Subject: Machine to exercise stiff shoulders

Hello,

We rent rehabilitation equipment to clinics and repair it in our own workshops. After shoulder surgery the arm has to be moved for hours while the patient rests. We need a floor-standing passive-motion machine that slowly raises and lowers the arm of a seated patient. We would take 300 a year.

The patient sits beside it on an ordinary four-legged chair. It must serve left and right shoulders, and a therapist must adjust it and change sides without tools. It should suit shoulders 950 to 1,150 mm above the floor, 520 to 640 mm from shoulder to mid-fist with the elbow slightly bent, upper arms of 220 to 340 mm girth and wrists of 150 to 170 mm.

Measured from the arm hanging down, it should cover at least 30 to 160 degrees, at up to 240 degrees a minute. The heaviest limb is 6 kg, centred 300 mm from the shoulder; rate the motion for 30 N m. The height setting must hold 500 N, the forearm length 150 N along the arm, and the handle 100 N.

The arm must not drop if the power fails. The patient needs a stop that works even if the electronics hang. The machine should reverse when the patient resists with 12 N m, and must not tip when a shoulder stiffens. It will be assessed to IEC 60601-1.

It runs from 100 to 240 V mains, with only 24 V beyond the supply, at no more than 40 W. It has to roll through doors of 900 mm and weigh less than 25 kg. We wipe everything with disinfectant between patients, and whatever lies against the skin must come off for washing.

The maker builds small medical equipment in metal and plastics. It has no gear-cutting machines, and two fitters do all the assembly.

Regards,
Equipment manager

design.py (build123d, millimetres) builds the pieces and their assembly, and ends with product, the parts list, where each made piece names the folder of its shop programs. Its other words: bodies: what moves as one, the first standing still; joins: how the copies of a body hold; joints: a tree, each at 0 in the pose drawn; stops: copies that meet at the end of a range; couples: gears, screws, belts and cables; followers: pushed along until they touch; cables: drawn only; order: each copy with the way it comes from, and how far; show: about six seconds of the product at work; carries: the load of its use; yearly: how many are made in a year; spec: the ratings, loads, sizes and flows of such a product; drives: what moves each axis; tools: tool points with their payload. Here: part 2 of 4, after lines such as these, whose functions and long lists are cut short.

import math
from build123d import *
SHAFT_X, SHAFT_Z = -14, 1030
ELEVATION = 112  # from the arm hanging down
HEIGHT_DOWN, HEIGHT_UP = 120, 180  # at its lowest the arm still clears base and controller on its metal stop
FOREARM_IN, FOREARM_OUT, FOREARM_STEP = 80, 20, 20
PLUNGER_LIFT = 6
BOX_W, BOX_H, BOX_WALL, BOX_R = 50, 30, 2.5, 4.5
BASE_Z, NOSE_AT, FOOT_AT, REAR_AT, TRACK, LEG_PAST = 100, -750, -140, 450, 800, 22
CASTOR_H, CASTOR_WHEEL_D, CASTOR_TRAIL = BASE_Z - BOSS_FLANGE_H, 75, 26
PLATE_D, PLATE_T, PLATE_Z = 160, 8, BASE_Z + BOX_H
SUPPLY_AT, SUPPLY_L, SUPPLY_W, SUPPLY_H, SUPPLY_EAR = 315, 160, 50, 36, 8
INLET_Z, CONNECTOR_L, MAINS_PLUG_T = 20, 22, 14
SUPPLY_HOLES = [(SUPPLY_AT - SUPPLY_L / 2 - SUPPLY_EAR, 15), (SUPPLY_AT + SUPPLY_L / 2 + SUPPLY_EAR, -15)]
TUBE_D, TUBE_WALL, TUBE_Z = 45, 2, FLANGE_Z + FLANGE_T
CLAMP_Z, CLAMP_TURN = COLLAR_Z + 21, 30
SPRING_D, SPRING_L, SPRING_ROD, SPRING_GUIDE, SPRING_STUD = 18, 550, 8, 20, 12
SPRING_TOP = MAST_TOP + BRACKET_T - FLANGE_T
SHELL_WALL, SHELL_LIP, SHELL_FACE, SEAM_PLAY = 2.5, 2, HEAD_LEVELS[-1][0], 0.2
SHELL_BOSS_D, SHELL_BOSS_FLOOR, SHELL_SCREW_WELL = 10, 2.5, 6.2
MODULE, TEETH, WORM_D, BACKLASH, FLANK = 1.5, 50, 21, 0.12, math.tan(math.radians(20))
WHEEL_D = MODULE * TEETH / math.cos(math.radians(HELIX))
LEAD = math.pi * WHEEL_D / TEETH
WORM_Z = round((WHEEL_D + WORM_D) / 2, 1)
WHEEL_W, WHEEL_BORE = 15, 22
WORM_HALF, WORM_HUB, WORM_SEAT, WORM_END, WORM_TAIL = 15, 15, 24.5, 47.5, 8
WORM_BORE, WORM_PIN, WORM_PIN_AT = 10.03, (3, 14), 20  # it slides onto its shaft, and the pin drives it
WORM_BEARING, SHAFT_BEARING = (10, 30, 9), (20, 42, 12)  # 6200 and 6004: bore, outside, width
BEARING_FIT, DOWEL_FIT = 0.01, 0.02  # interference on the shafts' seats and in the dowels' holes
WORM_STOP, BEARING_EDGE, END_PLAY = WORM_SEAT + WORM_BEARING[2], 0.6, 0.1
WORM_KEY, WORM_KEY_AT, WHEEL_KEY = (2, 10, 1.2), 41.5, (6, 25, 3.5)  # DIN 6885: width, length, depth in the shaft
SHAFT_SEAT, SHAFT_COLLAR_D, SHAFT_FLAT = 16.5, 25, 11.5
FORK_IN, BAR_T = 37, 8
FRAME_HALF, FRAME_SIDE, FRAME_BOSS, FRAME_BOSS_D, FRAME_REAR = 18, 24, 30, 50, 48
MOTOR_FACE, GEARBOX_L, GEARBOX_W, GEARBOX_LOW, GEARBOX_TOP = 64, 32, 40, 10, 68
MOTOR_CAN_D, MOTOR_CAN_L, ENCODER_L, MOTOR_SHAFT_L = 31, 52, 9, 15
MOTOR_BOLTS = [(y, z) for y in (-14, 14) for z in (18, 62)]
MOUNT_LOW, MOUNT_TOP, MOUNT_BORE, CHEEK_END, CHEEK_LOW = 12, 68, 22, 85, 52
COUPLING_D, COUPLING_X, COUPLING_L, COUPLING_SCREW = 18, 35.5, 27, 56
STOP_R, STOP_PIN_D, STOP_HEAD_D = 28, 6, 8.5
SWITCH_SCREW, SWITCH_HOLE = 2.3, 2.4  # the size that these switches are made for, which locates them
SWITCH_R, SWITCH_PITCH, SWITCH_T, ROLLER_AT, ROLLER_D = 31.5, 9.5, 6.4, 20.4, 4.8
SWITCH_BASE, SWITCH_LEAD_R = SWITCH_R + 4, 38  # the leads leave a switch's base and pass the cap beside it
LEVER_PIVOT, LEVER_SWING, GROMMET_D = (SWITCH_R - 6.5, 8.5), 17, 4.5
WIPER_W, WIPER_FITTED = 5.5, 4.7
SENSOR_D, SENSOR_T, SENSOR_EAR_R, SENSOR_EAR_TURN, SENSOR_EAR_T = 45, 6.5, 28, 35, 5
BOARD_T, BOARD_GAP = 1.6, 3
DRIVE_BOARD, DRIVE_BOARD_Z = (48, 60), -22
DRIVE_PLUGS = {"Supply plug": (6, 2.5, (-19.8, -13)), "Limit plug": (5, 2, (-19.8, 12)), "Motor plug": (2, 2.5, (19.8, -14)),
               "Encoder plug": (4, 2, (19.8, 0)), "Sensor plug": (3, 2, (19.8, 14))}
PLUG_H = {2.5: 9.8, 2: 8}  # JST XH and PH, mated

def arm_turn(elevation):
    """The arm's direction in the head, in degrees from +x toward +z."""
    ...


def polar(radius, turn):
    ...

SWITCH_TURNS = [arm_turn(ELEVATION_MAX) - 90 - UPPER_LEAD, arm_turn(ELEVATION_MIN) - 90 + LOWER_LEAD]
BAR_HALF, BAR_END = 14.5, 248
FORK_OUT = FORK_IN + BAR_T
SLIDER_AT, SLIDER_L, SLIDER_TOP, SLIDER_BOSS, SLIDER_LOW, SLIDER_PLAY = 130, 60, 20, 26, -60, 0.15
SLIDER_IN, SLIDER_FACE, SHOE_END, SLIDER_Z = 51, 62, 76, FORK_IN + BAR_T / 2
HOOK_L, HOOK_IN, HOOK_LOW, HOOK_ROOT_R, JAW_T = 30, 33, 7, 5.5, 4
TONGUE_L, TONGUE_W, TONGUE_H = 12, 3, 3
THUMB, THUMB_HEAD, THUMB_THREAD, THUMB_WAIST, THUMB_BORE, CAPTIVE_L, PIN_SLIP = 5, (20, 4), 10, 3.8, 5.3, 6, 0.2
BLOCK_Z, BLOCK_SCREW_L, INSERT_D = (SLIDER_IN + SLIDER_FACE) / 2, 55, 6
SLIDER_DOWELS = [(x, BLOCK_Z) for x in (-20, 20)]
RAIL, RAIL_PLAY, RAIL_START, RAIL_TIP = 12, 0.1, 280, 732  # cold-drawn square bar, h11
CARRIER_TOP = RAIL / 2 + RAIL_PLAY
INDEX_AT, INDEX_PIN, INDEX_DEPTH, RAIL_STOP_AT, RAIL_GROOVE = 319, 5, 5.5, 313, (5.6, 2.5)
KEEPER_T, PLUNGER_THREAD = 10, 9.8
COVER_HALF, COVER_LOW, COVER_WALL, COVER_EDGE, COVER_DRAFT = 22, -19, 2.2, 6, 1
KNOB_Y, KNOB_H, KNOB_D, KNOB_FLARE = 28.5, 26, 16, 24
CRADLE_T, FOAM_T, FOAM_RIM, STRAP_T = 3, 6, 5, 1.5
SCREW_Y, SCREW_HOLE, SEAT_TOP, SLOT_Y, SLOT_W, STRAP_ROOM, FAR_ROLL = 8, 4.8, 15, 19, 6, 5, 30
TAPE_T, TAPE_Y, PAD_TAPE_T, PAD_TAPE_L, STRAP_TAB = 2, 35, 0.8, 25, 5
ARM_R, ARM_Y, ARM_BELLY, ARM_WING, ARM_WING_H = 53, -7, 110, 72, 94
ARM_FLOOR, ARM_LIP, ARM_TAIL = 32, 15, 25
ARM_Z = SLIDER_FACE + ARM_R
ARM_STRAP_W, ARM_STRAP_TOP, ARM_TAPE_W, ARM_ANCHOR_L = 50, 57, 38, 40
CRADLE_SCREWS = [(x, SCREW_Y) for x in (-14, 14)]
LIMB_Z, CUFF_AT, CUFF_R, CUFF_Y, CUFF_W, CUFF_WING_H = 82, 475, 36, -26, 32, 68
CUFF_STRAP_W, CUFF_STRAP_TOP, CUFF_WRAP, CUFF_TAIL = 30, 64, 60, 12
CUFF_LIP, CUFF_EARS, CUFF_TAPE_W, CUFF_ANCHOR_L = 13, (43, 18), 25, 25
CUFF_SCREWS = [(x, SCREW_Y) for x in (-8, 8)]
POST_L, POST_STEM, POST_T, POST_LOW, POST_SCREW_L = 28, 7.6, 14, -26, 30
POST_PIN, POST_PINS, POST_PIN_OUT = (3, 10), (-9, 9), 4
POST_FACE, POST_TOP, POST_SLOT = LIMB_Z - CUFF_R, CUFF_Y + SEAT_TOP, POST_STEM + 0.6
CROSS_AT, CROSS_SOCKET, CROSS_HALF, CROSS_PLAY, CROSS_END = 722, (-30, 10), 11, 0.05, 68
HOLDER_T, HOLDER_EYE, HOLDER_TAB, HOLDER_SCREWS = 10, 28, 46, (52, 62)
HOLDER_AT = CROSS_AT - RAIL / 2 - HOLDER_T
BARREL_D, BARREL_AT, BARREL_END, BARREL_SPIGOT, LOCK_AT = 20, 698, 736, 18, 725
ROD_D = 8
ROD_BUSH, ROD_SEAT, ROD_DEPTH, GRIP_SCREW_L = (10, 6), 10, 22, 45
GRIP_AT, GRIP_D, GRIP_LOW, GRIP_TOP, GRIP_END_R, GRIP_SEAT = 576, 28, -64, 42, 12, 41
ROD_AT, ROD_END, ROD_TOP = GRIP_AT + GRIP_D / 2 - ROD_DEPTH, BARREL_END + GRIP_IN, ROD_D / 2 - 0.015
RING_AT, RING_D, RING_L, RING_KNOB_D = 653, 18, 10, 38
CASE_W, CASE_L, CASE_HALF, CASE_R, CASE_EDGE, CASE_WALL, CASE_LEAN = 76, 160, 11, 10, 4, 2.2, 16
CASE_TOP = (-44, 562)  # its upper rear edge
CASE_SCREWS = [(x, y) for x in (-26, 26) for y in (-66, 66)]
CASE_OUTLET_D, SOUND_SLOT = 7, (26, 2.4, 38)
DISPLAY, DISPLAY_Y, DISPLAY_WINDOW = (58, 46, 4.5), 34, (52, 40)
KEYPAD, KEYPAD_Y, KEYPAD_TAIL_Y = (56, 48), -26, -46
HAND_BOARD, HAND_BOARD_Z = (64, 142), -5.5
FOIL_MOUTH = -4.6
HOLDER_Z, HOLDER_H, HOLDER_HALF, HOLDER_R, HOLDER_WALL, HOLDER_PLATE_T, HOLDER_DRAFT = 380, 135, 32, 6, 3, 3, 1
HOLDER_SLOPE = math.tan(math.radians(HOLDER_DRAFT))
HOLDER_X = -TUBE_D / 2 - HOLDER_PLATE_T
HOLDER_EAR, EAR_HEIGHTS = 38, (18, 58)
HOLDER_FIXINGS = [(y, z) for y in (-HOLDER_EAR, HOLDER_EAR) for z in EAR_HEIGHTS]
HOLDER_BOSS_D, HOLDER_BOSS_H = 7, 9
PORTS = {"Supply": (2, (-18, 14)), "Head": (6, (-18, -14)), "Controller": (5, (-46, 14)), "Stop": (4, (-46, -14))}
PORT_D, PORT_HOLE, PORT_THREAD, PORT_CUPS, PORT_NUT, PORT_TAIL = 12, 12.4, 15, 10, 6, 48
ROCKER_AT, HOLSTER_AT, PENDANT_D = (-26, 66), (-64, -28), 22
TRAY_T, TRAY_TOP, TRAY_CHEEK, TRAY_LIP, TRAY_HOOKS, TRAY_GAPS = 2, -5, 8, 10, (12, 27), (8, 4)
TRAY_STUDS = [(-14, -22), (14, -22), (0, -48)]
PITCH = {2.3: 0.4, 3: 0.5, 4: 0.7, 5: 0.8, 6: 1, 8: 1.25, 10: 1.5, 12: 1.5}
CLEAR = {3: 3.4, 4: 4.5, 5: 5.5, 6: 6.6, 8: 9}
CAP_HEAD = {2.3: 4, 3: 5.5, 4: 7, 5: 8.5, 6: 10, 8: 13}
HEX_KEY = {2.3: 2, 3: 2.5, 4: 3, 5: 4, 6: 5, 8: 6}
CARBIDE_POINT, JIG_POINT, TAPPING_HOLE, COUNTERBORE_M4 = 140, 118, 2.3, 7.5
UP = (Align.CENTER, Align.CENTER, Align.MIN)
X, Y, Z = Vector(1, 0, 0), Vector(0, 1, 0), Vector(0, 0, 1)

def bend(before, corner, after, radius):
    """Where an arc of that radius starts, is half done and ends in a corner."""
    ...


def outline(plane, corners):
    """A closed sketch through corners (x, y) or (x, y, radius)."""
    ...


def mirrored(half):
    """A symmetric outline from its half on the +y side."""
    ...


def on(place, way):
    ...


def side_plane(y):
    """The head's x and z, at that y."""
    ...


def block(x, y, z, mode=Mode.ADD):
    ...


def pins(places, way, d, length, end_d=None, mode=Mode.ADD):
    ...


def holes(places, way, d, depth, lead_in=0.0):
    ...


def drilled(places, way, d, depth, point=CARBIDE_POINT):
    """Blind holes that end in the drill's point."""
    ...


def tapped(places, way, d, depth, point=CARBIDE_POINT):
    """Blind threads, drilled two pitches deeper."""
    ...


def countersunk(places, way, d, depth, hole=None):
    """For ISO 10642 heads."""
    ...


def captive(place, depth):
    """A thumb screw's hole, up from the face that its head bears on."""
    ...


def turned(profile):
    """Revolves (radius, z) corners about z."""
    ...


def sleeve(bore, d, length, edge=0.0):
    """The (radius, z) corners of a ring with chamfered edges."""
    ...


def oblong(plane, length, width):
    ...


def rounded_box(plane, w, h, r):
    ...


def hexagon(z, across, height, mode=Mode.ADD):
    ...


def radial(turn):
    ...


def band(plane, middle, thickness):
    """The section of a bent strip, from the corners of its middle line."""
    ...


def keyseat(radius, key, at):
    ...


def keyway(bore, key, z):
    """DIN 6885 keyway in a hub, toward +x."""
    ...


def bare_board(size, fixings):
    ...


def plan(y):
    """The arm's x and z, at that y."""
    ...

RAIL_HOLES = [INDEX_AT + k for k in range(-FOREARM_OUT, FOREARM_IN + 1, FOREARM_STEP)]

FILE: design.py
def make_rail():
    half, (width, depth) = RAIL / 2, RAIL_GROOVE
    groove = Plane.XY.offset(-half).shift_origin((RAIL_STOP_AT + (FOREARM_IN - FOREARM_OUT) / 2, 0, -half))
    with BuildPart() as rail:
        block((RAIL_START, RAIL_TIP), (-half, half), (-half, half))
        holes([(CROSS_AT, 0, -half)], Z, THUMB, RAIL)  # takes the cross bar's screw from either side
        extrude(oblong(groove, FOREARM_IN + FOREARM_OUT + 5.2, width), depth, mode=Mode.SUBTRACT)  # the stop screw runs here
        drilled([(x, half, 0) for x in RAIL_HOLES], -Y, INDEX_PIN + 0.1, INDEX_DEPTH, JIG_POINT)
        holes([(CUFF_AT, -half, 0)], Y, THUMB, RAIL)
        drilled([(CUFF_AT + x, -half, 0) for x in POST_PINS], Y, POST_PIN[0] + PIN_SLIP, POST_PIN_OUT + 1, JIG_POINT)
    return rail.part


def make_cross_bar():
    half, side, bore = RAIL / 2, CROSS_HALF, RAIL / 2 + CROSS_PLAY
    with BuildPart() as bar:  # its socket closes round the rail, and its screw draws one wall onto it
        block(CROSS_SOCKET, (-side, side), (-side, side))
        block((-half, half), (-half, half), (half, CROSS_END))
        block(CROSS_SOCKET, (-bore, bore), (-half, bore + CROSS_PLAY), Mode.SUBTRACT)
        holes([(0, 0, -side)], Z, CLEAR[THUMB], side - half)
        holes([(-half, 0, z) for z in HOLDER_SCREWS], X, 4, RAIL)
    return bar.part


def make_guide_holder():
    tab, R = HOLDER_TAB - LIMB_Z, HOLDER_EYE / 2
    with BuildPart() as holder:
        with BuildSketch() as face:
            Circle(R)
            with Locations((tab / 2, 0)):
                RectangleRounded(-tab, RAIL, 2)
            fillet([v for v in face.vertices() if abs(Vector(v).length - R) < 0.01 and v.X < 0], 4.5)
        extrude(amount=HOLDER_T)
        holes([Z * HOLDER_T], -Z, BARREL_SPIGOT, HOLDER_T, lead_in=0.4)
        holes([(z - LIMB_Z, 0) for z in HOLDER_SCREWS], Z, CLEAR[4], HOLDER_T)
    return holder.part


def make_guide_barrel():
    R, seat, bore, clear = BARREL_D / 2, BARREL_SPIGOT / 2 + 0.02, ROD_BUSH[0] / 2, ROD_D / 2 + 0.25
    shoulder, end = HOLDER_AT - BARREL_AT, BARREL_END - BARREL_AT
    with BuildPart() as barrel:  # a bush in each end, so that the overhung rod runs freely
        turned([(bore, 0.4), (bore + 0.4, 0), (R - 0.8, 0), (R, 0.8), (R, shoulder), (seat, shoulder), (seat, shoulder + HOLDER_T),
                (seat - 0.2, shoulder + HOLDER_T + 1), (seat - 0.2, end - 0.8), (seat - 1, end), (bore + 0.4, end), (bore, end - 0.4),
                (bore, end - ROD_BUSH[1]), (clear, end - ROD_BUSH[1]), (clear, ROD_BUSH[1]), (bore, ROD_BUSH[1])])
        holes([(0, R, LOCK_AT - BARREL_AT)], -Y, 5, R - 2)
    return barrel.part


def make_grip_rod():
    r, length = ROD_TOP, ROD_END - ROD_AT
    with BuildPart() as rod:  # 8 h9, hardened and ground
        turned([(0, 0), (r - 0.5, 0), (r, 0.5), (r, length - 0.5), (r - 0.5, length), (0, length)])
        holes([(0, r, GRIP_AT - ROD_AT)], -Y, THUMB, ROD_D)  # the grip's thumb screw
        tapped([Z * length], -Z, 5, 8.4)
    return rod.part


def make_stop_ring():
    with BuildPart() as ring:
        turned(sleeve(ROD_D + 0.1, RING_D, RING_L, 0.5))
        holes([(0, RING_D / 2, RING_L / 2)], -Y, 5, RING_D / 2 - 2)
    return ring.part


def make_grip():
    R = GRIP_D / 2
    with BuildPart() as grip:
        turned([(0, GRIP_LOW), (R, GRIP_LOW, GRIP_END_R), (R, GRIP_TOP, GRIP_END_R), (0, GRIP_TOP)])
        holes([X * R], -X, ROD_SEAT, 1)
        drilled([X * R], -X, ROD_D, ROD_DEPTH + 1)
        holes([Z * GRIP_TOP], -Z, GRIP_D / 2, GRIP_TOP - GRIP_SEAT)  # a flat for the thumb screw's head
        drilled([Z * GRIP_SEAT], -Z, CLEAR[THUMB], GRIP_SEAT + ROD_D / 2 + 2)
    return grip.part


def both_ends(half):
    """A symmetric outline from its half on the +x side."""
    return half + [(-c[0], *c[1:]) for c in half[::-1]]


def make_slider():
    half, hook, boss, low, back = SLIDER_L / 2, HOOK_L / 2, 11, -BAR_HALF - SLIDER_PLAY, SLIDER_FACE
    seats = [(x, ARM_Y + y, SLIDER_FACE) for x, y in CRADLE_SCREWS]
    with BuildPart() as slider:
        shape = both_ends([(half, back), (half, SLIDER_IN), (hook, SLIDER_IN, HOOK_ROOT_R), (hook, HOOK_IN)])
        extrude(outline(plan(low), shape), SLIDER_TOP - low, dir=Y)
        block((-boss, boss), (SLIDER_TOP, SLIDER_BOSS), (HOOK_IN, back))
        block((-half, half), (low, -low), (FORK_IN - SLIDER_PLAY, FORK_OUT + SLIDER_PLAY), Mode.SUBTRACT)
        block((-half, half), (low, HOOK_LOW), (HOOK_IN, FORK_IN), Mode.SUBTRACT)
        holes([(0, SLIDER_BOSS, SLIDER_Z)], -Y, 10, SLIDER_BOSS + low + 2)  # M10 x 1 for the index plunger
        block((-half, half), (ARM_Y + SEAT_TOP, SLIDER_BOSS), (back - STRAP_ROOM, back), Mode.SUBTRACT)  # the strap passes here
        tapped(seats, -Z, 4, 10.2)
        drilled([(0, low, BLOCK_Z)], Y, INSERT_D - PITCH[THUMB], THUMB_THREAD + 3.2)
        holes([(0, low, BLOCK_Z)], Y, INSERT_D, THUMB_THREAD + 1.6)  # for a wire thread insert
        drilled([(x, low, z) for x, z in SLIDER_DOWELS], Y, 4 - DOWEL_FIT, 8)
    return slider.part


def make_pad_block():
    top, jaw = -BAR_HALF - SLIDER_PLAY, TONGUE_L / 2
    with BuildPart() as shoe:  # closes the slider and carries the arm cradle's belly
        block((-SLIDER_L / 2, SLIDER_L / 2), (SLIDER_LOW, top), (SLIDER_IN, SHOE_END))
        shape = both_ends([(HOOK_L / 2, SLIDER_IN + 1), (HOOK_L / 2, SLIDER_IN), (jaw, SLIDER_IN, HOOK_ROOT_R),
                           (jaw, SLIDER_Z - TONGUE_W / 2, TONGUE_W / 2)])
        extrude(outline(plan(top), shape), JAW_T, dir=-Y)
        extrude(oblong(plan(top).shift_origin((0, top, SLIDER_Z)), TONGUE_L, TONGUE_W), TONGUE_H, dir=Y)
        holes([(-SLIDER_L / 2, ARM_Y, ARM_Z)], X, 2 * ARM_R + 0.4, SLIDER_L)
        captive((0, SLIDER_LOW, BLOCK_Z), top - SLIDER_LOW)
        drilled([(x, top, z) for x, z in SLIDER_DOWELS], -Y, 4 + PIN_SLIP, 7)
    return shoe.part


def wing(belly, width, height, rim=0):
    """The flat part of a cradle or pad above its rolled belly, with the pad's rim all round."""
    belly, width, height, corner = belly / 2 + rim, width / 2 + rim, height + rim, min(14, width / 2 - 4) + rim
    return both_ends([(belly, 0), *([(belly, 6, 6), (width, 22, 10)] if belly > width else []), (width, height, corner)])


# the far side is a low lip, which also keeps out of the armpit
ARM_WINGS = [(ARM_BELLY, ARM_WING, ARM_WING_H), (ARM_WING, ARM_WING, ARM_LIP)]
CUFF_WINGS = [(CUFF_W, CUFF_W, CUFF_WING_H), (CUFF_W, CUFF_W, CUFF_LIP)]
ARM_SLOT, CUFF_SLOT = (SLOT_Y, ARM_STRAP_W + SLOT_W), (SLOT_Y, CUFF_STRAP_W + SLOT_W / 2)


def on_belly(radius, floor, turn, onward=0):
    """The (y, z) of a point on the far roll, that turn from its bottom, or that far on along the tangent."""
    (down, out), (ahead, up) = polar(radius, turn), polar(onward, turn)
    return up - down, floor + out + ahead


def trough(radius, thickness, wings, floor=0, rim=0):
    """A J along x: the flat wing, a quarter roll of that outer radius, a flat floor, a short roll and the flat lip."""
    near, far = (belly / 2 + rim for belly, *_ in wings)
    for half, centre, way, turn in ((near, 0, X, 90), (far, floor, -X, FAR_ROLL)):
        edge = [(-half, -radius), (half, -radius), (half, thickness - radius), (-half, thickness - radius)]
        revolve(outline(Plane.XY.offset(centre), edge), Axis(Z * centre, way), turn)
    extrude(outline(Plane.XY.offset(-radius), wing(*wings[0], rim)), thickness, dir=Z)
    lip = Plane(origin=(0, *on_belly(radius, floor, FAR_ROLL)), x_dir=X, z_dir=(0, *on_belly(1, 0, FAR_ROLL)))
    extrude(outline(lip, wing(*wings[1], rim)), thickness, dir=-lip.z_dir)
    if floor:
        extrude(outline(plan(-radius), both_ends([(near, 0), (far, floor)])), thickness, dir=Y)


def strap_slot(y, length):
    extrude(oblong(Plane.XY.shift_origin((0, y, 0)), length, SLOT_W), ARM_R, dir=-Z, mode=Mode.SUBTRACT)


def make_arm_cradle():
    with BuildPart() as cradle:
        trough(ARM_R, CRADLE_T, ARM_WINGS, ARM_FLOOR)
        strap_slot(*ARM_SLOT)
        countersunk([(x, y, CRADLE_T - ARM_R) for x, y in CRADLE_SCREWS], -Z, 4, CRADLE_T, SCREW_HOLE)
    return cradle.part


def make_arm_pad():
    with BuildPart() as pad:  # closed-cell foam with a skin that is wiped clean; its back of loop velour peels off the cradle's hook tape
        trough(ARM_R - CRADLE_T, FOAM_T, ARM_WINGS, ARM_FLOOR, FOAM_RIM)
        strap_slot(*ARM_SLOT)
    return pad.part


def make_wrist_cradle():
    with BuildPart() as cradle:
        trough(CUFF_R, CRADLE_T, CUFF_WINGS)
        extrude(oblong(Plane.XY.offset(-CUFF_R).shift_origin((0, SLOT_Y, -CUFF_R)), *CUFF_EARS), CRADLE_T)
        strap_slot(*CUFF_SLOT)
        countersunk([(x, y, CRADLE_T - CUFF_R) for x, y in CUFF_SCREWS], -Z, 4, CRADLE_T, SCREW_HOLE)
    return cradle.part


def make_wrist_pad():
    with BuildPart() as pad:  # of the same foam as the arm pad
        trough(CUFF_R - CRADLE_T, FOAM_T, CUFF_WINGS, rim=FOAM_RIM)
        strap_slot(*CUFF_SLOT)
    return pad.part


def under_belly(radius, floor, wrap, tail):
    """The last corners of a middle line that comes down the far lip, follows the roll to that turn past its bottom and runs on straight."""
    corner = on_belly(radius, floor, FAR_ROLL, -radius * math.tan(math.radians((FAR_ROLL + wrap) / 2)))
    return [(*corner, radius), on_belly(radius, floor, -wrap, -floor - tail)]


def strap_line(radius, floor, lip, anchor, top, wrap, tail):
    """A strap's middle line, as (y, z, radius)."""
    back, inside = radius + TAPE_T + STRAP_T / 2, CRADLE_T + FOAM_T - radius
    rim = on_belly(back, floor, FAR_ROLL, lip + FOAM_RIM - 1)
    return [(TAPE_Y + anchor + STRAP_TAB, -back), (SLOT_Y, -back, 3), (SLOT_Y, inside + 5, 4), (top, inside + 17, 0.6 * radius),
            (top, rim[1], 0.6 * radius), (*rim, 4), *under_belly(back, floor, wrap, tail)]


# A strap is a plain strip of loop fabric. One end is pressed onto the hook tape outside the wing; it comes in through the slot, is drawn down
# over the limb and round the low lip, and closes on the hook tape under the belly. Both ends are pulled in shear, and peel off by their
# free tabs: the strap then pulls out of its slot for the wash, and the pad lifts out.
ARM_STRAP = strap_line(ARM_R, ARM_FLOOR, ARM_LIP, ARM_ANCHOR_L, ARM_STRAP_TOP, 0, ARM_TAIL)
CUFF_STRAP = strap_line(CUFF_R, 0, CUFF_LIP, CUFF_ANCHOR_L, CUFF_STRAP_TOP, CUFF_WRAP, CUFF_TAIL)


def make_arm_strap():
    with BuildPart() as strap:
        extrude(band(Plane.YZ, ARM_STRAP, STRAP_T), ARM_STRAP_W / 2, both=True)
    return strap.part


def make_wrist_strap():
    with BuildPart() as strap:
        extrude(band(Plane.YZ, CUFF_STRAP, STRAP_T), CUFF_STRAP_W / 2, both=True)
    return strap.part


def make_cuff_post():
    """It hangs under the rail, and reaches out below the cover to the limb's side."""
    stem, under, root, toe = POST_STEM / 2, COVER_LOW - 1, 5.2, -THUMB_HEAD[0] / 2
    shape = [(-RAIL / 2, -stem), (-RAIL / 2, stem), (under, stem, root), (under, POST_FACE - POST_T, root), (POST_TOP, POST_FACE - POST_T, 2),
             (POST_TOP, POST_FACE), (POST_LOW, POST_FACE, 1), (POST_LOW, toe), (under, toe), (under, -stem, root)]
    with BuildPart() as post:
        extrude(outline(Plane.YZ, shape), POST_L / 2, both=True)
        tapped([(x, CUFF_Y + y, POST_FACE) for x, y in CUFF_SCREWS], -Z, 4, 10.2, JIG_POINT)
        captive((0, POST_LOW, 0), -RAIL / 2 - POST_LOW)
        drilled([(x, -RAIL / 2, 0) for x in POST_PINS], -Y, POST_PIN[0] - DOWEL_FIT, POST_PIN[1] - POST_PIN_OUT + 1)
    return post.part


# ================================================================ hand controller and its holder
def case_body(side, wall=0.0):
    """One half of the controller as a solid, that far under its skin. With a wall it runs on past the seam."""
    low, slope = -3 if wall else 0, math.tan(math.radians(1.5))
    with BuildPart() as body:
        insets = [(z, wall + z * slope) for z in (low, CASE_HALF - wall)]
        loft([rounded_box(Plane.XY.offset(side * z), CASE_W - 2 * i, CASE_L - 2 * i, CASE_R - i) for z, i in insets], ruled=True)
        fillet(body.faces().sort_by(Axis.Z)[-1 if side > 0 else 0].edges(), CASE_EDGE - wall)
    return body.part


def case_notches(side):
    """The lead's outlet and the sounder's slot, both on the seam."""
    length, width, at = SOUND_SLOT
    with BuildPart() as notches:
        pins([(0, -CASE_L / 2 - 2, 0)], Y, CASE_OUTLET_D, 6)
        block((-CASE_OUTLET_D / 2, CASE_OUTLET_D / 2), (-CASE_L / 2 - 2, 4 - CASE_L / 2), (0, -side * 4))
        block((CASE_W / 2 - 4, CASE_W / 2 + 2), (at - length / 2, at + length / 2), (side * width / 2, -side * 4))
    return notches.part


def case_half(side):
    lip = (CASE_WALL + side * SEAM_PLAY) / 2
    add(case_body(side))
    seam = rounded_box(Plane.XY, CASE_W - 2 * lip, CASE_L - 2 * lip, CASE_R - lip)
    extrude(seam, 1.5 if side > 0 else 1.7, dir=-Z, mode=Mode.ADD if side > 0 else Mode.SUBTRACT)
    add(case_body(side, CASE_WALL), mode=Mode.SUBTRACT)
    add(case_notches(side), mode=Mode.SUBTRACT)


CASE_SEAT = HAND_BOARD_Z - 2


def boss_roots(half, z):
    return [edge for edge in half.edges().filter_by(GeomType.CIRCLE) if edge.is_closed and abs(edge.center().Z - z) < 0.01]


def make_controller_front():
    feet, height = [(x, y, HAND_BOARD_Z + BOARD_T) for x, y in CASE_SCREWS], CASE_HALF - CASE_WALL - HAND_BOARD_Z - BOARD_T
    with BuildPart() as front:
        case_half(1)
        pins(feet, Z, 5.6, height + 1, 5.9)
        fillet(boss_roots(front, CASE_HALF - CASE_WALL), 0.6)
        pins(feet, Z, 2.4, height + 0.4, 2.15, mode=Mode.SUBTRACT)
        extrude(rounded_box(Plane.XY.shift_origin((0, DISPLAY_Y, 0)), *DISPLAY_WINDOW, 2), CASE_HALF, mode=Mode.SUBTRACT)
        extrude(oblong(Plane.XY.shift_origin((0, KEYPAD_TAIL_Y, 0)), 18, 3), CASE_HALF, mode=Mode.SUBTRACT)
    return front.part


def make_controller_back():
    with BuildPart() as back:
        case_half(-1)
        pins([(x, y, HAND_BOARD_Z) for x, y in CASE_SCREWS], -Z, 9.6, CASE_HALF - 1 + HAND_BOARD_Z, 9.9)
        fillet(boss_roots(back, CASE_WALL - CASE_HALF), 0.6)
        holes([(x, y, HAND_BOARD_Z) for x, y in CASE_SCREWS], -Z, CLEAR[3], 2)
        pins([(x, y, CASE_SEAT) for x, y in CASE_SCREWS], -Z, 6, 4, 6.2, mode=Mode.SUBTRACT)
    return back.part


def make_controller_board():
    return bare_board(HAND_BOARD, CASE_SCREWS)


CASE_UP, CASE_OUT = Vector(*polar(1, 90 - CASE_LEAN)), Vector(*polar(1, 180 - CASE_LEAN))
CASE_UP, CASE_OUT = (Vector(v.X, 0, v.Y) for v in (CASE_UP, CASE_OUT))
CASE_PLANE = Plane(origin=Vector(CASE_TOP[0] - HOLDER_X, 0, CASE_TOP[1] - HOLDER_Z) - CASE_UP * CASE_L / 2 + CASE_OUT * CASE_HALF, x_dir=-Y,
                   z_dir=CASE_OUT)


def holder_face(z):
    """The x of the holder's sloping face, on which the tray lies."""
    return CASE_TOP[0] - HOLDER_X + TRAY_T / math.cos(math.radians(CASE_LEAN)) - (CASE_TOP[1] - HOLDER_Z - z) * math.tan(math.radians(CASE_LEAN))


def holder_body(wall=0.0):
    """The holder as a solid, that far under its skin. With a wall it runs on past the open side."""
    insets = [(x, wall - x * HOLDER_SLOPE) for x in (3 if wall else 0, holder_face(0) - 2)]
    with BuildPart() as body:
        loft([rounded_box(Plane.YZ.offset(x).shift_origin((x, 0, HOLDER_H / 2)), 2 * (HOLDER_HALF - i), HOLDER_H - 2 * i, HOLDER_R - wall)
              for x, i in insets], ruled=True)
        split(bisect_by=CASE_PLANE.offset(-CASE_HALF - TRAY_T - wall), keep=Keep.BOTTOM)
        fillet(body.faces().sort_by(Axis.X)[0].edges(), 4.5 - wall)
    return body.part


def rocker_opening():
    x, z = ROCKER_AT
    with BuildPart() as opening:
        block((x - 6.5, x + 6.5), (-HOLDER_HALF - 12, 6 - HOLDER_HALF), (z - 9.7, z + 9.7))
    return opening.part


def moulded_holder():
    with BuildPart() as holder:
        add(holder_body())
        for z in EAR_HEIGHTS:
            extrude(oblong(Plane.YZ.shift_origin((0, 0, z)), 2 * HOLDER_EAR + 12, 12), HOLDER_WALL, dir=-X)
        pins([(0, y, z) for y, z in HOLDER_FIXINGS], -X, HOLDER_BOSS_D, HOLDER_BOSS_H, HOLDER_BOSS_D - 0.3)
        for cut in (holder_body(HOLDER_WALL), rocker_opening()):
            add(cut, mode=Mode.SUBTRACT)
        holes([(0, y, z) for y, z in HOLDER_FIXINGS], -X, TAPPING_HOLE, HOLDER_BOSS_H)
    return holder.part


def make_controller_holder():
    with BuildPart() as holder:  # also the junction box of the stand's cables
        add(moulded_holder())
        holes([(x, y, 0) for _, (x, y) in PORTS.values()], Z, PORT_HOLE, 2 * HOLDER_WALL)
        holes([CASE_PLANE.from_local_coords((x, y, -CASE_HALF - TRAY_T)) for x, y in TRAY_STUDS], -CASE_OUT, CLEAR[3], HOLDER_WALL)
    return holder.part


# the tray's middle surface, in the controller's axes
TRAY_BACK, TRAY_FLOOR, TRAY_SIDE = -CASE_HALF - TRAY_T / 2, -CASE_L / 2 - TRAY_T / 2, CASE_W / 2 + 0.6 + TRAY_T / 2
TRAY_FRONT, TRAY_R = CASE_HALF + 1 + TRAY_T / 2, 1.5 * TRAY_T


def make_controller_tray():
    half, low, (near, far) = TRAY_SIDE - TRAY_R, TRAY_FLOOR + TRAY_R, TRAY_HOOKS
    hook = [(low + 1, TRAY_BACK), (TRAY_FLOOR, TRAY_BACK, TRAY_R), (TRAY_FLOOR, TRAY_FRONT, TRAY_R), (TRAY_LIP - CASE_L / 2, TRAY_FRONT)]
    with BuildPart() as tray:
        extrude(outline(Plane.XY.offset(-CASE_HALF), [(-half, low, 3), (half, low, 3), (half, TRAY_TOP, 3), (-half, TRAY_TOP, 3)]), TRAY_T, dir=-Z)
        for side in (-1, 1):
            cheek = [(side * (half - 1), TRAY_BACK), (side * TRAY_SIDE, TRAY_BACK, TRAY_R), (side * TRAY_SIDE, TRAY_CHEEK)]
            extrude(band(plan(low + TRAY_GAPS[0]), cheek, TRAY_T), TRAY_TOP - low - sum(TRAY_GAPS), dir=Y)
            extrude(band(Plane.YZ.offset(side * near), hook, TRAY_T), far - near, dir=X * side)
        holes([(x, y, -CASE_HALF) for x, y in TRAY_STUDS], -Z, 3, TRAY_T)
    return tray.part


def make_holder_plate():
    t, half, ear, (at, out), R = HOLDER_PLATE_T, HOLDER_HALF, HOLDER_EAR + 7, HOLSTER_AT, PENDANT_D / 2 + 7
    low, high, root = EAR_HEIGHTS[0] - 10, EAR_HEIGHTS[1] + 10, 2 * t
    shape = [(-half, 0, HOLDER_R), (half, 0, HOLDER_R), (half, low), (ear, low, 3), (ear, high, 3), (half, high), (half, HOLDER_H, HOLDER_R),
             (-half, HOLDER_H, HOLDER_R), (-half, high), (-ear, high, 3), (-ear, 28), (at - R, 28, 6), (at - R, root), (-half, root)]
    with BuildPart() as plate:  # x runs across the stand, y up and z toward the column
        extrude(outline(Plane.XY, shape), t, dir=Z)
        extrude(band(Plane.YZ.offset(at - R), [(root + 1, t / 2), (t / 2, t / 2, 1.5 * t), (t / 2, -t - 1)], t), 2 * R, dir=X)
        # the patient's stop button hangs here
        extrude(outline(plan(0), [(at - R, -t), (at + R, -t), (at + R, out - R, 12), (at - R, out - R, 12)]), t, dir=Y)
        holes([(at, 0, out)], Y, PENDANT_D + 1, t)
        block((at - 4, at + 4), (0, t), (out - R, out), Mode.SUBTRACT)
        holes(HOLDER_FIXINGS, Z, CLEAR[3], t)  # the screws go in from the column's side
    return plate.part


# ================================================================ standard parts
def shank(d, length, top=0.0):
    edge = min(0.12 * d, 0.6)
    return [(0, -length), (d / 2 - edge, -length), (d / 2, edge - length), (d / 2, top)]


def cap_screw(d, length):
    R = CAP_HEAD[d] / 2
    with BuildPart() as screw:
        turned(shank(d, length) + [(R, 0), (R, 0.9 * d), (R - 0.08 * d, d), (0, d)])
        hexagon(0.45 * d, HEX_KEY[d], d, Mode.SUBTRACT)
    return screw.part


def button_screw(d, length):
    with BuildPart() as screw:
        turned(shank(d, length) + [(0.95 * d, 0), (0.95 * d, 0.08 * d), (0.86 * d, 0.22 * d), (0.4 * d, 0.55 * d), (0, 0.55 * d)])
        hexagon(0.15 * d, 0.62 * d, d, Mode.SUBTRACT)
    return screw.part


def flat_screw(d, length):
    with BuildPart() as screw:
        turned(shank(d, length, -0.62 * d) + [(1.12 * d, 0), (0, 0)])
        hexagon(-0.44 * d, HEX_KEY[d] - 1, d, Mode.SUBTRACT)
    return screw.part


def clinch_stud(d, length):
    with BuildPart() as stud:
        turned([(r, -z) for r, z in shank(d, length)] + [(0, 0)])
    return stud.part


def set_screw(d, length):
    with BuildPart() as screw:
        turned(shank(d, length) + [(0, 0)])
        hexagon(-0.39 * length, d / 2, length, Mode.SUBTRACT)
    return screw.part


def tapping_screw(length):
    with BuildPart() as screw:
        turned([(0, -length), (0.3, -length), (1.45, 2.3 - length), (1.45, 0), (2.75, 0), (2.75, 1.4), (1.8, 2.4), (0, 2.4)])
        for w, h in ((3, 0.7), (0.7, 3)):
            block((-w / 2, w / 2), (-h / 2, h / 2), (1.1, 2.4), Mode.SUBTRACT)
    return screw.part


def nut(d, across, height):
    with BuildPart() as hex_nut:
        hexagon(0, across, height)
        holes([(0, 0, 0)], Z, d, height)
    return hex_nut.part


def ring(bore, d, length, edge=0.0):
    with BuildPart() as part:
        turned(sleeve(bore, d, length, edge))
    return part.part


def dowel(d, length):
    r, edge = d / 2, d / 10
    with BuildPart() as pin:
        turned([(0, 0), (r - edge, 0), (r, edge), (r, length - edge), (r - edge, length), (0, length)])
    return pin.part


def parallel_key(key):
    with BuildPart() as part:
        extrude(oblong(Plane(origin=(0, 0, 0), x_dir=Z, z_dir=X), key[1], key[0]), key[0])
    return part.part


def bearing_rings(sizes):
    bore, d, width = sizes
    race = bore + 0.32 * (d - bore)
    return ring(bore, race, width, BEARING_EDGE), ring(race + 0.6, d, width, 0.3)


def make_rocker():
    with BuildPart() as rocker:
        block((-9.5, 9.5), (-6.35, 6.35), (-11, 0))
        block((-10.5, 10.5), (-7.5, 7.5), (0, 2))
        extrude(outline(Plane.XZ, [(-8.3, 2), (8.3, 2), (8.3, 5), (-8.3, 3)]), 5, both=True)
        for x in (-3.5, 3.5):
            block((x - 0.4, x + 0.4), (-2.4, 2.4), (-17, -11))
    return rocker.part

# ================================================================ bought units
def make_tube_cap():
    with BuildPart() as cap:
        extrude(rounded_box(Plane.YZ, BOX_W, BOX_H, BOX_R), 4)
        chamfer(cap.faces().sort_by(Axis.X)[-1].edges(), 1.5)
        extrude(rounded_box(Plane.YZ, BOX_W - 2 * BOX_WALL, BOX_H - 2 * BOX_WALL, BOX_R - BOX_WALL), -10)
    return cap.part


CASTOR_AXLE = (CASTOR_TRAIL, 0, CASTOR_WHEEL_D / 2 - CASTOR_H)


def make_castor_stem():
    with BuildPart() as stem:
        turned([(0, -18), (8, -18), (8, -16), (5, -16), (5, -9), (20, -9), (20, -6), (17, -4), (5, -4), (5, 17), (4, 18), (0, 18)])
        hexagon(-4, 17, 4)
    return stem.part


def make_castor_fork():
    x, _, z = CASTOR_AXLE
    with BuildPart() as fork:
        turned([(5.1, -15.9), (19, -15.9), (21, -13), (21, -9.05), (5.1, -9.05)])
        for side in (-1, 1):
            extrude(outline(side_plane(side * 13.5), [(-14, -14), (20, -14), (x + 18, z - 10, 9), (x - 6, z - 10, 8)]), 2.5, dir=Y * side)
        pins([(x, -18, z)], Y, 8, 36)
        extrude(band(Plane.XZ, [(18, -14), (48, -14, 8), (66, -26, 6), (80, -24)], 3), 12, both=True)  # the brake's pedal
    return fork.part


def make_castor_wheel():
    with BuildPart() as wheel:
        R = CASTOR_WHEEL_D / 2
        turned([(4.05, -13.4), (10, -13.4), (12, -7), (R - 11, -7), (R - 9, -12), (R, -12, 6), (R, 12, 6), (R - 9, 12), (R - 11, 7), (12, 7),
                (10, 13.4), (4.05, 13.4)])
    return wheel.part


def make_power_supply():
    half = SUPPLY_L / 2
    with BuildPart() as supply:
        extrude(rounded_box(Plane.XY, SUPPLY_L, SUPPLY_W, 5), SUPPLY_H)
        fillet(supply.faces().sort_by(Axis.Z)[-1].edges(), 3)
        extrude(rounded_box(Plane.XY, SUPPLY_L + 4 * SUPPLY_EAR, SUPPLY_W - 6, 4), 3)
        holes([(x - SUPPLY_AT, y) for x, y in SUPPLY_HOLES], Z, CLEAR[3], 3)
        extrude(oblong(Plane.YZ.offset(half).shift_origin((half, 0, INLET_Z)), 19, 10), -15, mode=Mode.SUBTRACT)  # IEC 60320 C8 inlet
        pins([(half - 15, y, INLET_Z) for y in (-4.3, 4.3)], X, 2.4, 13)
        pins([(-half, -6, 20)], -X, 11, 14, 7)
    return supply.part


def make_mains_connector():
    """From the mouth of the supply's inlet, x = 0."""
    with BuildPart() as connector:  # IEC 60320 C7
        extrude(oblong(Plane.YZ, 18.6, 9.6), -15)
        loft([oblong(Plane.YZ.offset(x), *size) for x, size in ((0, (21, 13)), (CONNECTOR_L, (10, 8)))])
        holes([(-15, y, 0) for y in (-4.3, 4.3)], X, 2.4, 14)
    return connector.part


def make_mains_plug():
    """From where its lead enters, x = 0."""
    with BuildPart() as plug:  # CEE 7/16
        loft([oblong(Plane.YZ.offset(x), width, MAINS_PLUG_T) for x, width in ((0, 15), (18, 35), (36, 35))], ruled=True)
        pins([(36, y, 0) for y in (-9.5, 9.5)], X, 4, 19)
    return plug.part


def make_spring_cylinder():
    R, bore = SPRING_D / 2, SPRING_ROD / 2 + 0.05
    with BuildPart() as cylinder:
        turned([(bore, -SPRING_L), (R, -SPRING_L, 2), (R, 0, 2), (3, 0), (3, SPRING_STUD - 1), (0, SPRING_STUD - 1), (0, -10), (R - 1.5, -10),
                (R - 1.5, SPRING_GUIDE - SPRING_L), (bore, SPRING_GUIDE - SPRING_L)])
    return cylinder.part


def make_spring_rod():
    r, R, piston = SPRING_ROD / 2, SPRING_D / 2 - 1.55, SPRING_TOP - SPRING_L + SPRING_GUIDE + HEIGHT_UP - TUBE_Z
    with BuildPart() as rod:
        turned([(0, -SPRING_STUD), (3, -SPRING_STUD), (3, 0), (r, 0), (r, piston), (R, piston), (R, piston + 10), (0, piston + 10)])
        for way in (-1, 1):  # flats for a 7 mm spanner
            block((way * 3.5, way * r), (-r, r), (3, 11), Mode.SUBTRACT)
    return rod.part


def star_knob(thread, stud, d, hub, height, lobes):
    """From the stud's tip, z = 0, outward."""
    with BuildPart() as knob:
        with BuildSketch(Plane.XY.offset(stud + hub)) as star:
            Circle(d / 2)
            with PolarLocations(0.56 * d, lobes, start_angle=180 / lobes):
                Circle(0.95 * d / lobes, mode=Mode.SUBTRACT)
            fillet(star.vertices(), d / 20)
        extrude(amount=height)
        fillet(knob.edges().filter_by(Plane.XY), d / 28)
        turned([(0, 0), (thread / 2 - 0.5, 0), (thread / 2, 0.5), (thread / 2, stud), (1.1 * thread, stud), (1.3 * thread, stud + hub),
                (0, stud + hub)])
    return knob.part


def make_lock_knob():
    with BuildPart() as knob:
        turned([(0, 0), (2, 0), (2.5, 0.5), (2.5, 7), (5, 7), (5, 10.5), (10, 11, 1), (10, 17, 2), (0, 18)])
        holes([(*polar(10.6, 30 * k), 10) for k in range(12)], Z, 2.4, 9)
    return knob.part


def make_plunger_body(seat):
    """From its seat, z = 0, which lies that high on the arm."""
    top, bore = KNOB_Y - seat, INDEX_PIN / 2 + 0.03
    with BuildPart() as body:
        hexagon(0, 12, top)
        holes([(0, 0, 0)], Z, 8, top)
        turned([(bore, -PLUNGER_THREAD), (4.4, -PLUNGER_THREAD), (5, 0.6 - PLUNGER_THREAD), (5, top + 12), (bore, top + 12),
                (bore, top + 2 + PLUNGER_LIFT), (3.6, top + 2 + PLUNGER_LIFT), (3.6, top), (bore, top)])
    return body.part


def make_plunger_knob(tip):
    """The pull knob with its pin, from the knob's foot, z = 0; the pin's tip lies that high on the arm."""
    r, R, flare, low = INDEX_PIN / 2, KNOB_D / 2, KNOB_FLARE / 2, tip - KNOB_Y
    with BuildPart() as knob:
        turned([(0, low), (r - 0.5, low), (r, low + 0.5), (r, 0), (3.5, 0), (3.5, 2), (r, 2), (r, 12.2), (5.1, 12.2), (5.1, 0), (R + 1, 0),
                (R, 4, 10), (R, KNOB_H - 6, 4), (flare, KNOB_H - 4, 1), (flare, KNOB_H - 1, 1.5), (0, KNOB_H)])
    return knob.part


def make_worm():
    root, tip, hub, bore = WORM_D / 2 - 1.25 * MODULE, WORM_D / 2 + MODULE, WORM_HUB / 2, WORM_BORE / 2
    floor, rise = (LEAD / 2 + BACKLASH) / 2 - 1.25 * MODULE * FLANK, 3 * MODULE
    groove = outline(Plane.XZ, mirrored([(root, floor), (root + rise, floor + rise * FLANK)]))
    with BuildPart() as turn:
        with BuildLine() as path:
            Helix(LEAD, LEAD, root)
        sweep(groove, path.line, is_frenet=True)
    with BuildPart() as worm:  # its hubs carry the thrust to the bearings' inner rings
        turned(mirrored([(bore, WORM_SEAT), (hub, WORM_SEAT), (hub, WORM_HALF), (tip - 3.5, WORM_HALF), (tip, WORM_HALF - 2)]))
        for k in range(-4, 4):
            add(turn.part.moved(Pos(0, 0, k * LEAD)), mode=Mode.SUBTRACT)
        holes([(hub, 0, WORM_PIN_AT)], -X, WORM_PIN[0], WORM_HUB)
    return worm.part


def tooth_gap(z):
    """The gap that a hob of the worm's shape leaves between two teeth, that far from the wheel's middle."""
    R, r, twist = WHEEL_D / 2, WORM_D / 2, LEAD / (2 * math.pi)
    deepest, outermost = math.sqrt((r + 1.25 * MODULE) ** 2 - z ** 2), r - 1.7 * MODULE

    def flank(way, height):
        """Where the hob's flank, that far from its axis, touches the tooth: its normal then passes through the pitch point."""
        radius, depth = math.hypot(height, z), height - (WORM_Z - R)
        along = way * ((LEAD / 2 + BACKLASH) / 2 - (radius - r) * FLANK) + twist * math.atan2(z, height)
        across = depth / (way * FLANK * height / radius + twist * z / radius ** 2)
        turn = math.degrees(math.atan2(across, R - depth) - (across - along) / R)
        return polar(math.hypot(across, R - depth), turn), polar(R - depth - 0.05, math.degrees(along / R))

    sides = [[flank(way, height)[0] for height in (deepest, (deepest + outermost) / 2, outermost)] for way in (-1, 1)]
    with BuildSketch(Plane.XY.offset(z)) as gap:
        with BuildLine():
            for side in sides:
                ThreePointArc(*side)
            Polyline(sides[0][0], flank(-1, deepest)[1], flank(1, deepest)[1], sides[1][0])
            Line(sides[0][-1], sides[1][-1])
        make_face()
    return gap.sketch


def make_worm_wheel():
    with BuildPart() as gap:
        loft([tooth_gap(k * (WHEEL_W + 1) / 6) for k in range(-3, 4)])
    with BuildPart() as wheel:
        Cylinder(WHEEL_D / 2 + 1.5 * MODULE, WHEEL_W)
        Torus(WORM_Z, WORM_Z - WHEEL_D / 2 - MODULE, mode=Mode.SUBTRACT)  # the throat
        with PolarLocations(0, TEETH, start_angle=180 / TEETH):
            add(gap.part, mode=Mode.SUBTRACT)
        for way in (-1, 1):
            holes([Z * way * WHEEL_W / 2], -Z * way, WHEEL_BORE, WHEEL_W, lead_in=0.5)
        keyway(WHEEL_BORE, WHEEL_KEY, (-WHEEL_W, WHEEL_W))
        holes([(0, -STOP_R, -WHEEL_W / 2)], Z, STOP_PIN_D - DOWEL_FIT, WHEEL_W)
    return wheel.part


def make_gearmotor():
    middle, half = MOTOR_FACE + GEARBOX_L / 2, GEARBOX_W / 2
    with BuildPart() as motor:
        case = [(-half, GEARBOX_LOW, 4), (half, GEARBOX_LOW, 4), (half, GEARBOX_TOP, 4), (-half, GEARBOX_TOP, 4)]
        extrude(outline(Plane.YZ.offset(MOTOR_FACE), case), GEARBOX_L, dir=X)
        pins([(MOTOR_FACE + GEARBOX_L, 0, WORM_Z)], X, 16, 2)
        pins([(MOTOR_FACE, 0, WORM_Z)], -X, MOUNT_BORE - 0.1, 1)  # pilot
        pins([(middle, 0, GEARBOX_LOW)], -Z, MOTOR_CAN_D, MOTOR_CAN_L)
        pins([(middle, 0, GEARBOX_LOW - MOTOR_CAN_L)], -Z, MOTOR_CAN_D - 3, ENCODER_L)
        holes([(MOTOR_FACE, y, z) for y, z in MOTOR_BOLTS], X, 4.3, GEARBOX_L)
        holes([(MOTOR_FACE - 1, 0, WORM_Z)], X, WORM_TAIL + 0.05, GEARBOX_L - 3)
    return motor.part


def make_gearmotor_shaft():
    with BuildPart() as shaft:
        pins([-Z * MOTOR_SHAFT_L], Z, WORM_TAIL - 0.02, MOTOR_SHAFT_L + GEARBOX_L - 4)
        keyseat(WORM_TAIL / 2, WORM_KEY, COUPLING_SCREW - MOTOR_FACE)
    return shaft.part


def make_sensor_case():
    with BuildPart() as case:
        Cylinder(SENSOR_D / 2, SENSOR_T, align=UP)
        for turn in (-SENSOR_EAR_TURN, SENSOR_EAR_TURN):
            extrude(oblong(Plane(origin=polar(SENSOR_EAR_R - 4, turn), x_dir=radial(turn), z_dir=Z), 16, 8), SENSOR_EAR_T)
            holes([polar(SENSOR_EAR_R, turn)], Z, 3, SENSOR_EAR_T)
        block((20, SENSOR_EAR_R + 6), (-5, 5), (0, SENSOR_T))
        holes([(0, 0, 0)], Z, 32, SENSOR_T)
    return case.part


def make_sensor_rotor():
    with BuildPart() as rotor:
        Cylinder(15.95, SENSOR_T - 0.5, align=UP)
        with BuildSketch():
            Circle(SHAFT_COLLAR_D / 2 + 0.02)
            split(bisect_by=Plane.YZ.offset(SHAFT_FLAT + 0.02), keep=Keep.BOTTOM)
        extrude(amount=SENSOR_T, mode=Mode.SUBTRACT)
        chamfer(rotor.faces().sort_by(Axis.Z)[0].inner_wires()[0].edges(), 0.6)
    return rotor.part


def make_limit_switch():
    """About the output shaft, with its lever toward it."""
    with BuildPart() as switch:
        block((SWITCH_R - 6, SWITCH_BASE), (-9.9, 9.9), (0, SWITCH_T))
        pins([LEVER_PIVOT], Z, 2.8, SWITCH_T)
        block((SWITCH_R - 9, SWITCH_R - 5.5), (6.5, 10.5), (1.95, 5.25), Mode.SUBTRACT)
        holes([LEVER_PIVOT], Z, 1.05, SWITCH_T)
        holes([(SWITCH_R, way * SWITCH_PITCH / 2) for way in (-1, 1)], Z, SWITCH_HOLE, SWITCH_T)
    return switch.part


def make_switch_lever():
    with BuildPart() as lever:
        pins([LEVER_PIVOT], Z, 1, SWITCH_T)
        extrude(band(Plane.XY.offset(2), [LEVER_PIVOT, (ROLLER_AT + 1.5, 0)], 0.5), 3.2)
        pins([(ROLLER_AT, 0, 2)], Z, ROLLER_D, 3.2)
    return lever.part


def make_wiper_ring():
    """A V-ring at its free width, from its back, z = 0."""
    r = SHAFT_BEARING[0] / 2 - 0.3
    with BuildPart() as wiper:
        turned([(r, 0), (13, 0), (14, 3), (11.5, 3.2), (14, WIPER_W - 0.5), (13.5, WIPER_W), (r, 3.7)])
    return wiper.part


def make_grommet():
    R = GROMMET_D / 2 + 0.1
    with BuildPart() as grommet:
        turned([(1.3, -7), (R - 0.6, -7), (R, -6), (R, 0), (R + 0.8, 0), (R + 0.8, 0.8), (1.8, 0.8), (1.3, 0)])
    return grommet.part


def upright_plug(ways, pitch):
    """A JST header with its mated plug, pins along y."""
    length, width = (ways - 1) * pitch + 1.95 * pitch, 2.3 * pitch
    with BuildPart() as plug:
        Box(width, length, PLUG_H[pitch] - 2, align=UP)
        Box(width - 1.4, length - 1, PLUG_H[pitch], align=UP)
    return plug.part


def lying_plug(ways):
    """A side-entry JST PH header with its mated plug, whose wires leave toward -y."""
    with BuildPart() as plug:
        block((-ways - 1, ways + 1), (-6.3, 1.4), (0, 4.8))
        block((-ways - 0.5, ways + 0.5), (-8.3, -6.3), (0.5, 4.3))
    return plug.part


def foil_socket(ways):
    """A zero-force socket for a foil tail of 1 mm pitch, which enters from -y."""
    with BuildPart() as socket:
        block((-ways / 2 - 3, ways / 2 + 3), (FOIL_MOUTH + 1, 0.8), (0, 2.6))
        block((-ways / 2 - 4, ways / 2 + 4), (FOIL_MOUTH, FOIL_MOUTH + 1), (0, 2.6))  # its locking slide
        block((-ways / 2 - 0.6, ways / 2 + 0.6), (FOIL_MOUTH, -1), (1.1, 1.5), Mode.SUBTRACT)
    return socket.part


def cable_bush(cable, neck, wall, length):
    """A strain relief that a wall's notches grip, from the wall's outside, z = 0."""
    r, R = cable / 2, neck / 2
    with BuildPart() as bush:
        turned([(r, -wall - 2), (R + 1.5, -wall - 2), (R + 1.5, -wall), (R, -wall), (R, 0), (R + 1.5, 0), (R + 1.5, 4), (r + 1, length), (r, length)])
    return bush.part


def make_display():
    with BuildPart() as display:
        block((-DISPLAY[0] / 2, DISPLAY[0] / 2), (-DISPLAY[1] / 2, DISPLAY[1] / 2), (-DISPLAY[2], 0))
        extrude(rounded_box(Plane.XY, DISPLAY_WINDOW[0] - 0.6, DISPLAY_WINDOW[1] - 0.6, 2), CASE_WALL - 0.2)
    return display.part


def make_keypad():
    with BuildPart() as keypad:
        extrude(rounded_box(Plane.XY, *KEYPAD, 3), 0.5)
        with BuildSketch(Plane.XY.offset(0.5)):
            with GridLocations(17, 14, 3, 3):
                RectangleRounded(13, 10, 2.5)
        extrude(amount=0.3)
    return keypad.part


def make_port_socket():
    """It goes in from inside, with its wires on. From the wall's inner face, z = 0."""
    r = PORT_D / 2
    with BuildPart() as socket:
        turned([(0, 8 - PORT_THREAD), (r - 1.2, 8 - PORT_THREAD), (r - 1.2, -PORT_THREAD), (r, -PORT_THREAD), (r, 0), (r + 2.5, 0), (r + 2.5, 2),
                (r - 0.5, 2), (r - 0.5, PORT_CUPS), (0, PORT_CUPS)])
    return socket.part


def make_port_plug():
    """In its socket's axes. The nose is keyed, which is left out."""
    r, mouth, nose = PORT_D / 2, -HOLDER_WALL - PORT_NUT - 1, 7.8 - PORT_THREAD
    with BuildPart() as plug:
        turned([(0, nose), (r - 1.3, nose), (r - 1.3, -PORT_THREAD), (r, -PORT_THREAD), (r, mouth), (r + 1.5, mouth), (r + 1.5, mouth - 11),
                (r + 0.8, mouth - 11), (r + 0.8, 12 - PORT_TAIL), (4, -PORT_TAIL), (0, -PORT_TAIL)])
    return plug.part


def belly_tape(radius, width, floor, lip, wrap):
    """Hook tape, at the thickness that it has with the strap's loops pressed in."""
    middle = radius + TAPE_T / 2
    with BuildPart() as tape:
        line = [on_belly(middle, floor, FAR_ROLL, lip - 3), *under_belly(middle, floor, wrap, 1)]
        extrude(band(Plane.YZ, line, TAPE_T), width / 2, both=True)
    return tape.part


def flat_tape(width, length, thickness):
    """From the middle of one end, on its glued face."""
    with BuildPart() as tape:
        block((-width / 2, width / 2), (0, length), (0, thickness))
    return tape.part


def thumb_screw(length, head, neck=0.0, waist=0.0):
    """Knurled. A captive one has a waist between its head and its thread."""
    (d, height), r, flutes = head, THUMB / 2, round(1.5 * head[0])
    stem = shank(THUMB, length, THUMB_THREAD - length) + [(waist / 2, THUMB_THREAD - length + 0.6), (waist / 2, 0)] if waist else shank(THUMB, length)
    collar = [(2 * r - 0.5, 0), (2 * r - 0.5, neck)] if neck else []
    with BuildPart() as screw:
        turned(stem + collar + [(d / 2 - 0.5, neck), (d / 2, neck + 0.5), (d / 2, neck + height - 0.5), (d / 2 - 0.5, neck + height), (0, neck + height)])
        holes([(*polar(d / 2 + 0.3, 360 * k / flutes), neck) for k in range(flutes)], Z, 1.3, height)
    return screw.part


def make_stop_pendant():
    """From the shoulder that it hangs by, z = 0."""
    r = PENDANT_D / 2
    with BuildPart() as pendant:
        turned([(0, -66), (4, -66), (6, -52), (r, -48, 3), (r, 0), (r + 3, 0), (r + 3, 14, 3), (0, 14)])
    return pendant.part


def make_stop_button():
    with BuildPart() as button:
        turned([(0, 0), (9, 0), (9, 6, 3), (0, 7)])
    return button.part


# ================================================================ places
HEAD = Pos(SHAFT_X, 0, SHAFT_Z)
U, V = (Vector(x, 0, z) for x, z in (polar(1, arm_turn(ELEVATION)), polar(1, arm_turn(ELEVATION) - 90)))
ARM = Plane(origin=HEAD.position, x_dir=U, z_dir=Y).location
AXLE = ARM * Rot(0, 0, 90)
# the worm is turned so that its groove meets the wheel's uppermost tooth
WORM_TURN = 360 * ((90 - (arm_turn(ELEVATION) - 90)) * TEETH / 360 % 1)
WORM = HEAD * Pos(0, 0, WORM_Z) * Rot(0, 90, 0) * Rot(0, 0, -WORM_TURN)
KEY_SIDE = (WORM * Pos(X)).position - WORM.position
DRIVE = HEAD * Plane(origin=(FRAME_REAR + BOARD_GAP, 0, DRIVE_BOARD_Z), x_dir=Y, z_dir=X).location
SLIDER = ARM * Pos(SLIDER_AT, 0, 0)
CRADLE = SLIDER * Pos(0, ARM_Y, ARM_Z)
CUFF = ARM * Pos(CUFF_AT, CUFF_Y, LIMB_Z)
PAD_TAPES = [Pos(0, TAPE_Y + PAD_TAPE_L, CRADLE_T - ARM_R), Pos(0, CRADLE_T - ARM_R, (ARM_FLOOR + PAD_TAPE_L) / 2) * Rot(-90, 0, 0)]
HOLDER = Pos(HOLDER_X, 0, HOLDER_Z)
CASE = HOLDER * CASE_PLANE.location
TRAY_SEATS = [CASE * on((x, y, -CASE_HALF - TRAY_T - HOLDER_WALL), -Z) for x, y in TRAY_STUDS]
HOLDER_FLOOR = HOLDER * Rot(0, HOLDER_DRAFT, 0)
HOLDER_WALL_SIDE = HOLDER * Pos(0, -HOLDER_HALF, 0) * Rot(0, 0, -HOLDER_DRAFT)
HOLSTER = HOLDER * Pos(HOLSTER_AT[1], HOLSTER_AT[0], HOLDER_PLATE_T)
PORT_WAY = (HOLDER_FLOOR * Pos(Z)).position - HOLDER_FLOOR.position
PORT_PLACES = {name: HOLDER_FLOOR * Pos(*at, HOLDER_WALL) for name, (_, at) in PORTS.items()}
# each castor's place, and the turn in which its tube ends
CORNERS = [(NOSE_AT, 0, 180), *[(x, side * TRACK / 2, side * 90) for x in (FOOT_AT, REAR_AT) for side in (-1, 1)]]
CASTORS = [Pos(x, y, CASTOR_H) * Rot(0, 0, 180 if x < 0 else 0) for x, y, _ in CORNERS]
CASTOR_NUMBERS = range(1, len(CASTORS) + 1)
SUPPLY = Pos(SUPPLY_AT, 0, PLATE_Z)
CLAMP = radial(CLAMP_TURN)
KEEPER_TOP = CARRIER_TOP + KEEPER_T
COVER_SIDE = COVER_HALF + COVER_LOW * math.tan(math.radians(COVER_DRAFT))
SHELL_SEAT = FRAME_SIDE + SHELL_BOSS_FLOOR


def along_arm(x):
    """On the line of wrist and grip, z outward and y up from the arm."""
    return ARM * Plane(origin=(x, 0, LIMB_Z), x_dir=-Z, z_dir=X).location


def about_shaft(y, turn, way):
    """On the output shaft at y, x toward that turn and z along way."""
    x, z = polar(1, turn)
    return HEAD * Plane(origin=(0, y, 0), x_dir=(x, 0, z), z_dir=way).location


SWITCHES = [about_shaft(-FRAME_HALF, turn, Y) for turn in SWITCH_TURNS]


# ================================================================ cables
def run(body, place, corners, radius):
    """Points and directions along straight runs with bent corners, given in that place's axes."""
    points = [(place * Pos(*c)).position for c in corners]
    ways = [(b - a).normalized() for a, b in zip(points, points[1:])]
    through = [(points[0], ways[0])]
    for k in range(1, len(points) - 1):
        start, middle, end = bend(*points[k - 1:k + 2], radius)
        through += [(start, ways[k - 1]), (middle, (ways[k - 1] + ways[k]).normalized()), (end, ways[k])]
    through.append((points[-1], ways[-1]))
    return [[body, p, way] for k, (p, way) in enumerate(through) if k == 0 or (p - through[k - 1][0]).length > 0.3]


def wire(d, colour, *through):
    return {"d": d, "finish": f"{colour} plastic", "through": [point for part in through for point in part]}


def socket_of(name, pin=None):
    """Where a wire enters a plug of the drive board, in the head's axes."""
    ways, pitch, (y, z) = DRIVE_PLUGS[name]
    return FRAME_REAR + BOARD_GAP + BOARD_T + PLUG_H[pitch], y, DRIVE_BOARD_Z + z - (0 if pin is None else (pin - (ways + 1) / 2) * pitch)


def to_plug(corners, name, pin=None, radius=5):
    """A lead in the head that comes round to face its plug."""
    x, y, z = socket_of(name, pin)
    return run("column", HEAD, [*corners, (corners[-1][0], y, z), (x, y, z)], radius)


def ribbon(corners, name, colours, d=0.8):
    """Signal cores that run side by side to their pins of a plug."""
    middle = sum(colours) / len(colours)
    return [wire(d, colour, to_plug([(x, y, z + (middle - pin) * d) for x, y, z in corners], name, pin, 3 * d)) for pin, colour in colours.items()]


def from_switch(turn):
    """The first corners of a limit switch's leads: out of its base, and through the cap."""
    (x0, z0), (x, z), y = polar(SWITCH_BASE, turn), polar(SWITCH_LEAD_R, turn), SWITCH_T / 2 - FRAME_HALF
    return [(x0, y, z0), (x, y, z), (x, -SIDE_GAP, z)]


def cup(port, core):
    """The solder cup of a core on the back of a socket, in the holder's axes."""
    return Vector(*PORTS[port][1], HOLDER_WALL + PORT_CUPS) + radial(360 * core / len(CORE_COLOURS)) * 3.5


def link(core, start, end):
    """A wire of the holder's harness, from one socket to another."""
    a, b = cup(start, core), cup(end, core)
    rise = Z * (4 + 3 * core)
    return wire(1.4, CORE_COLOURS[core], run("stand", HOLDER, [a, a + rise, b + rise, b], 5))


def to_rocker(core, port, tab):
    a, b = cup(port, core), Vector(ROCKER_AT[0], 17 - HOLDER_HALF, ROCKER_AT[1] + tab)
    return wire(1.4, CORE_COLOURS[core], run("stand", HOLDER, [a, a + Z * 30, b + Y * 12, b], 5))


def into_port(name):
    return [["stand", (PORT_PLACES[name] * Pos(0, 0, z)).position, Z] for z in (-PORT_TAIL - 30, -PORT_TAIL)]


SIDE_GAP = FRAME_SIDE + 4.3  # leads run between the gear case and the shells
RAW, PLUS, GROUND, STOP, SEND, RECEIVE, CHECK = range(1, 8)
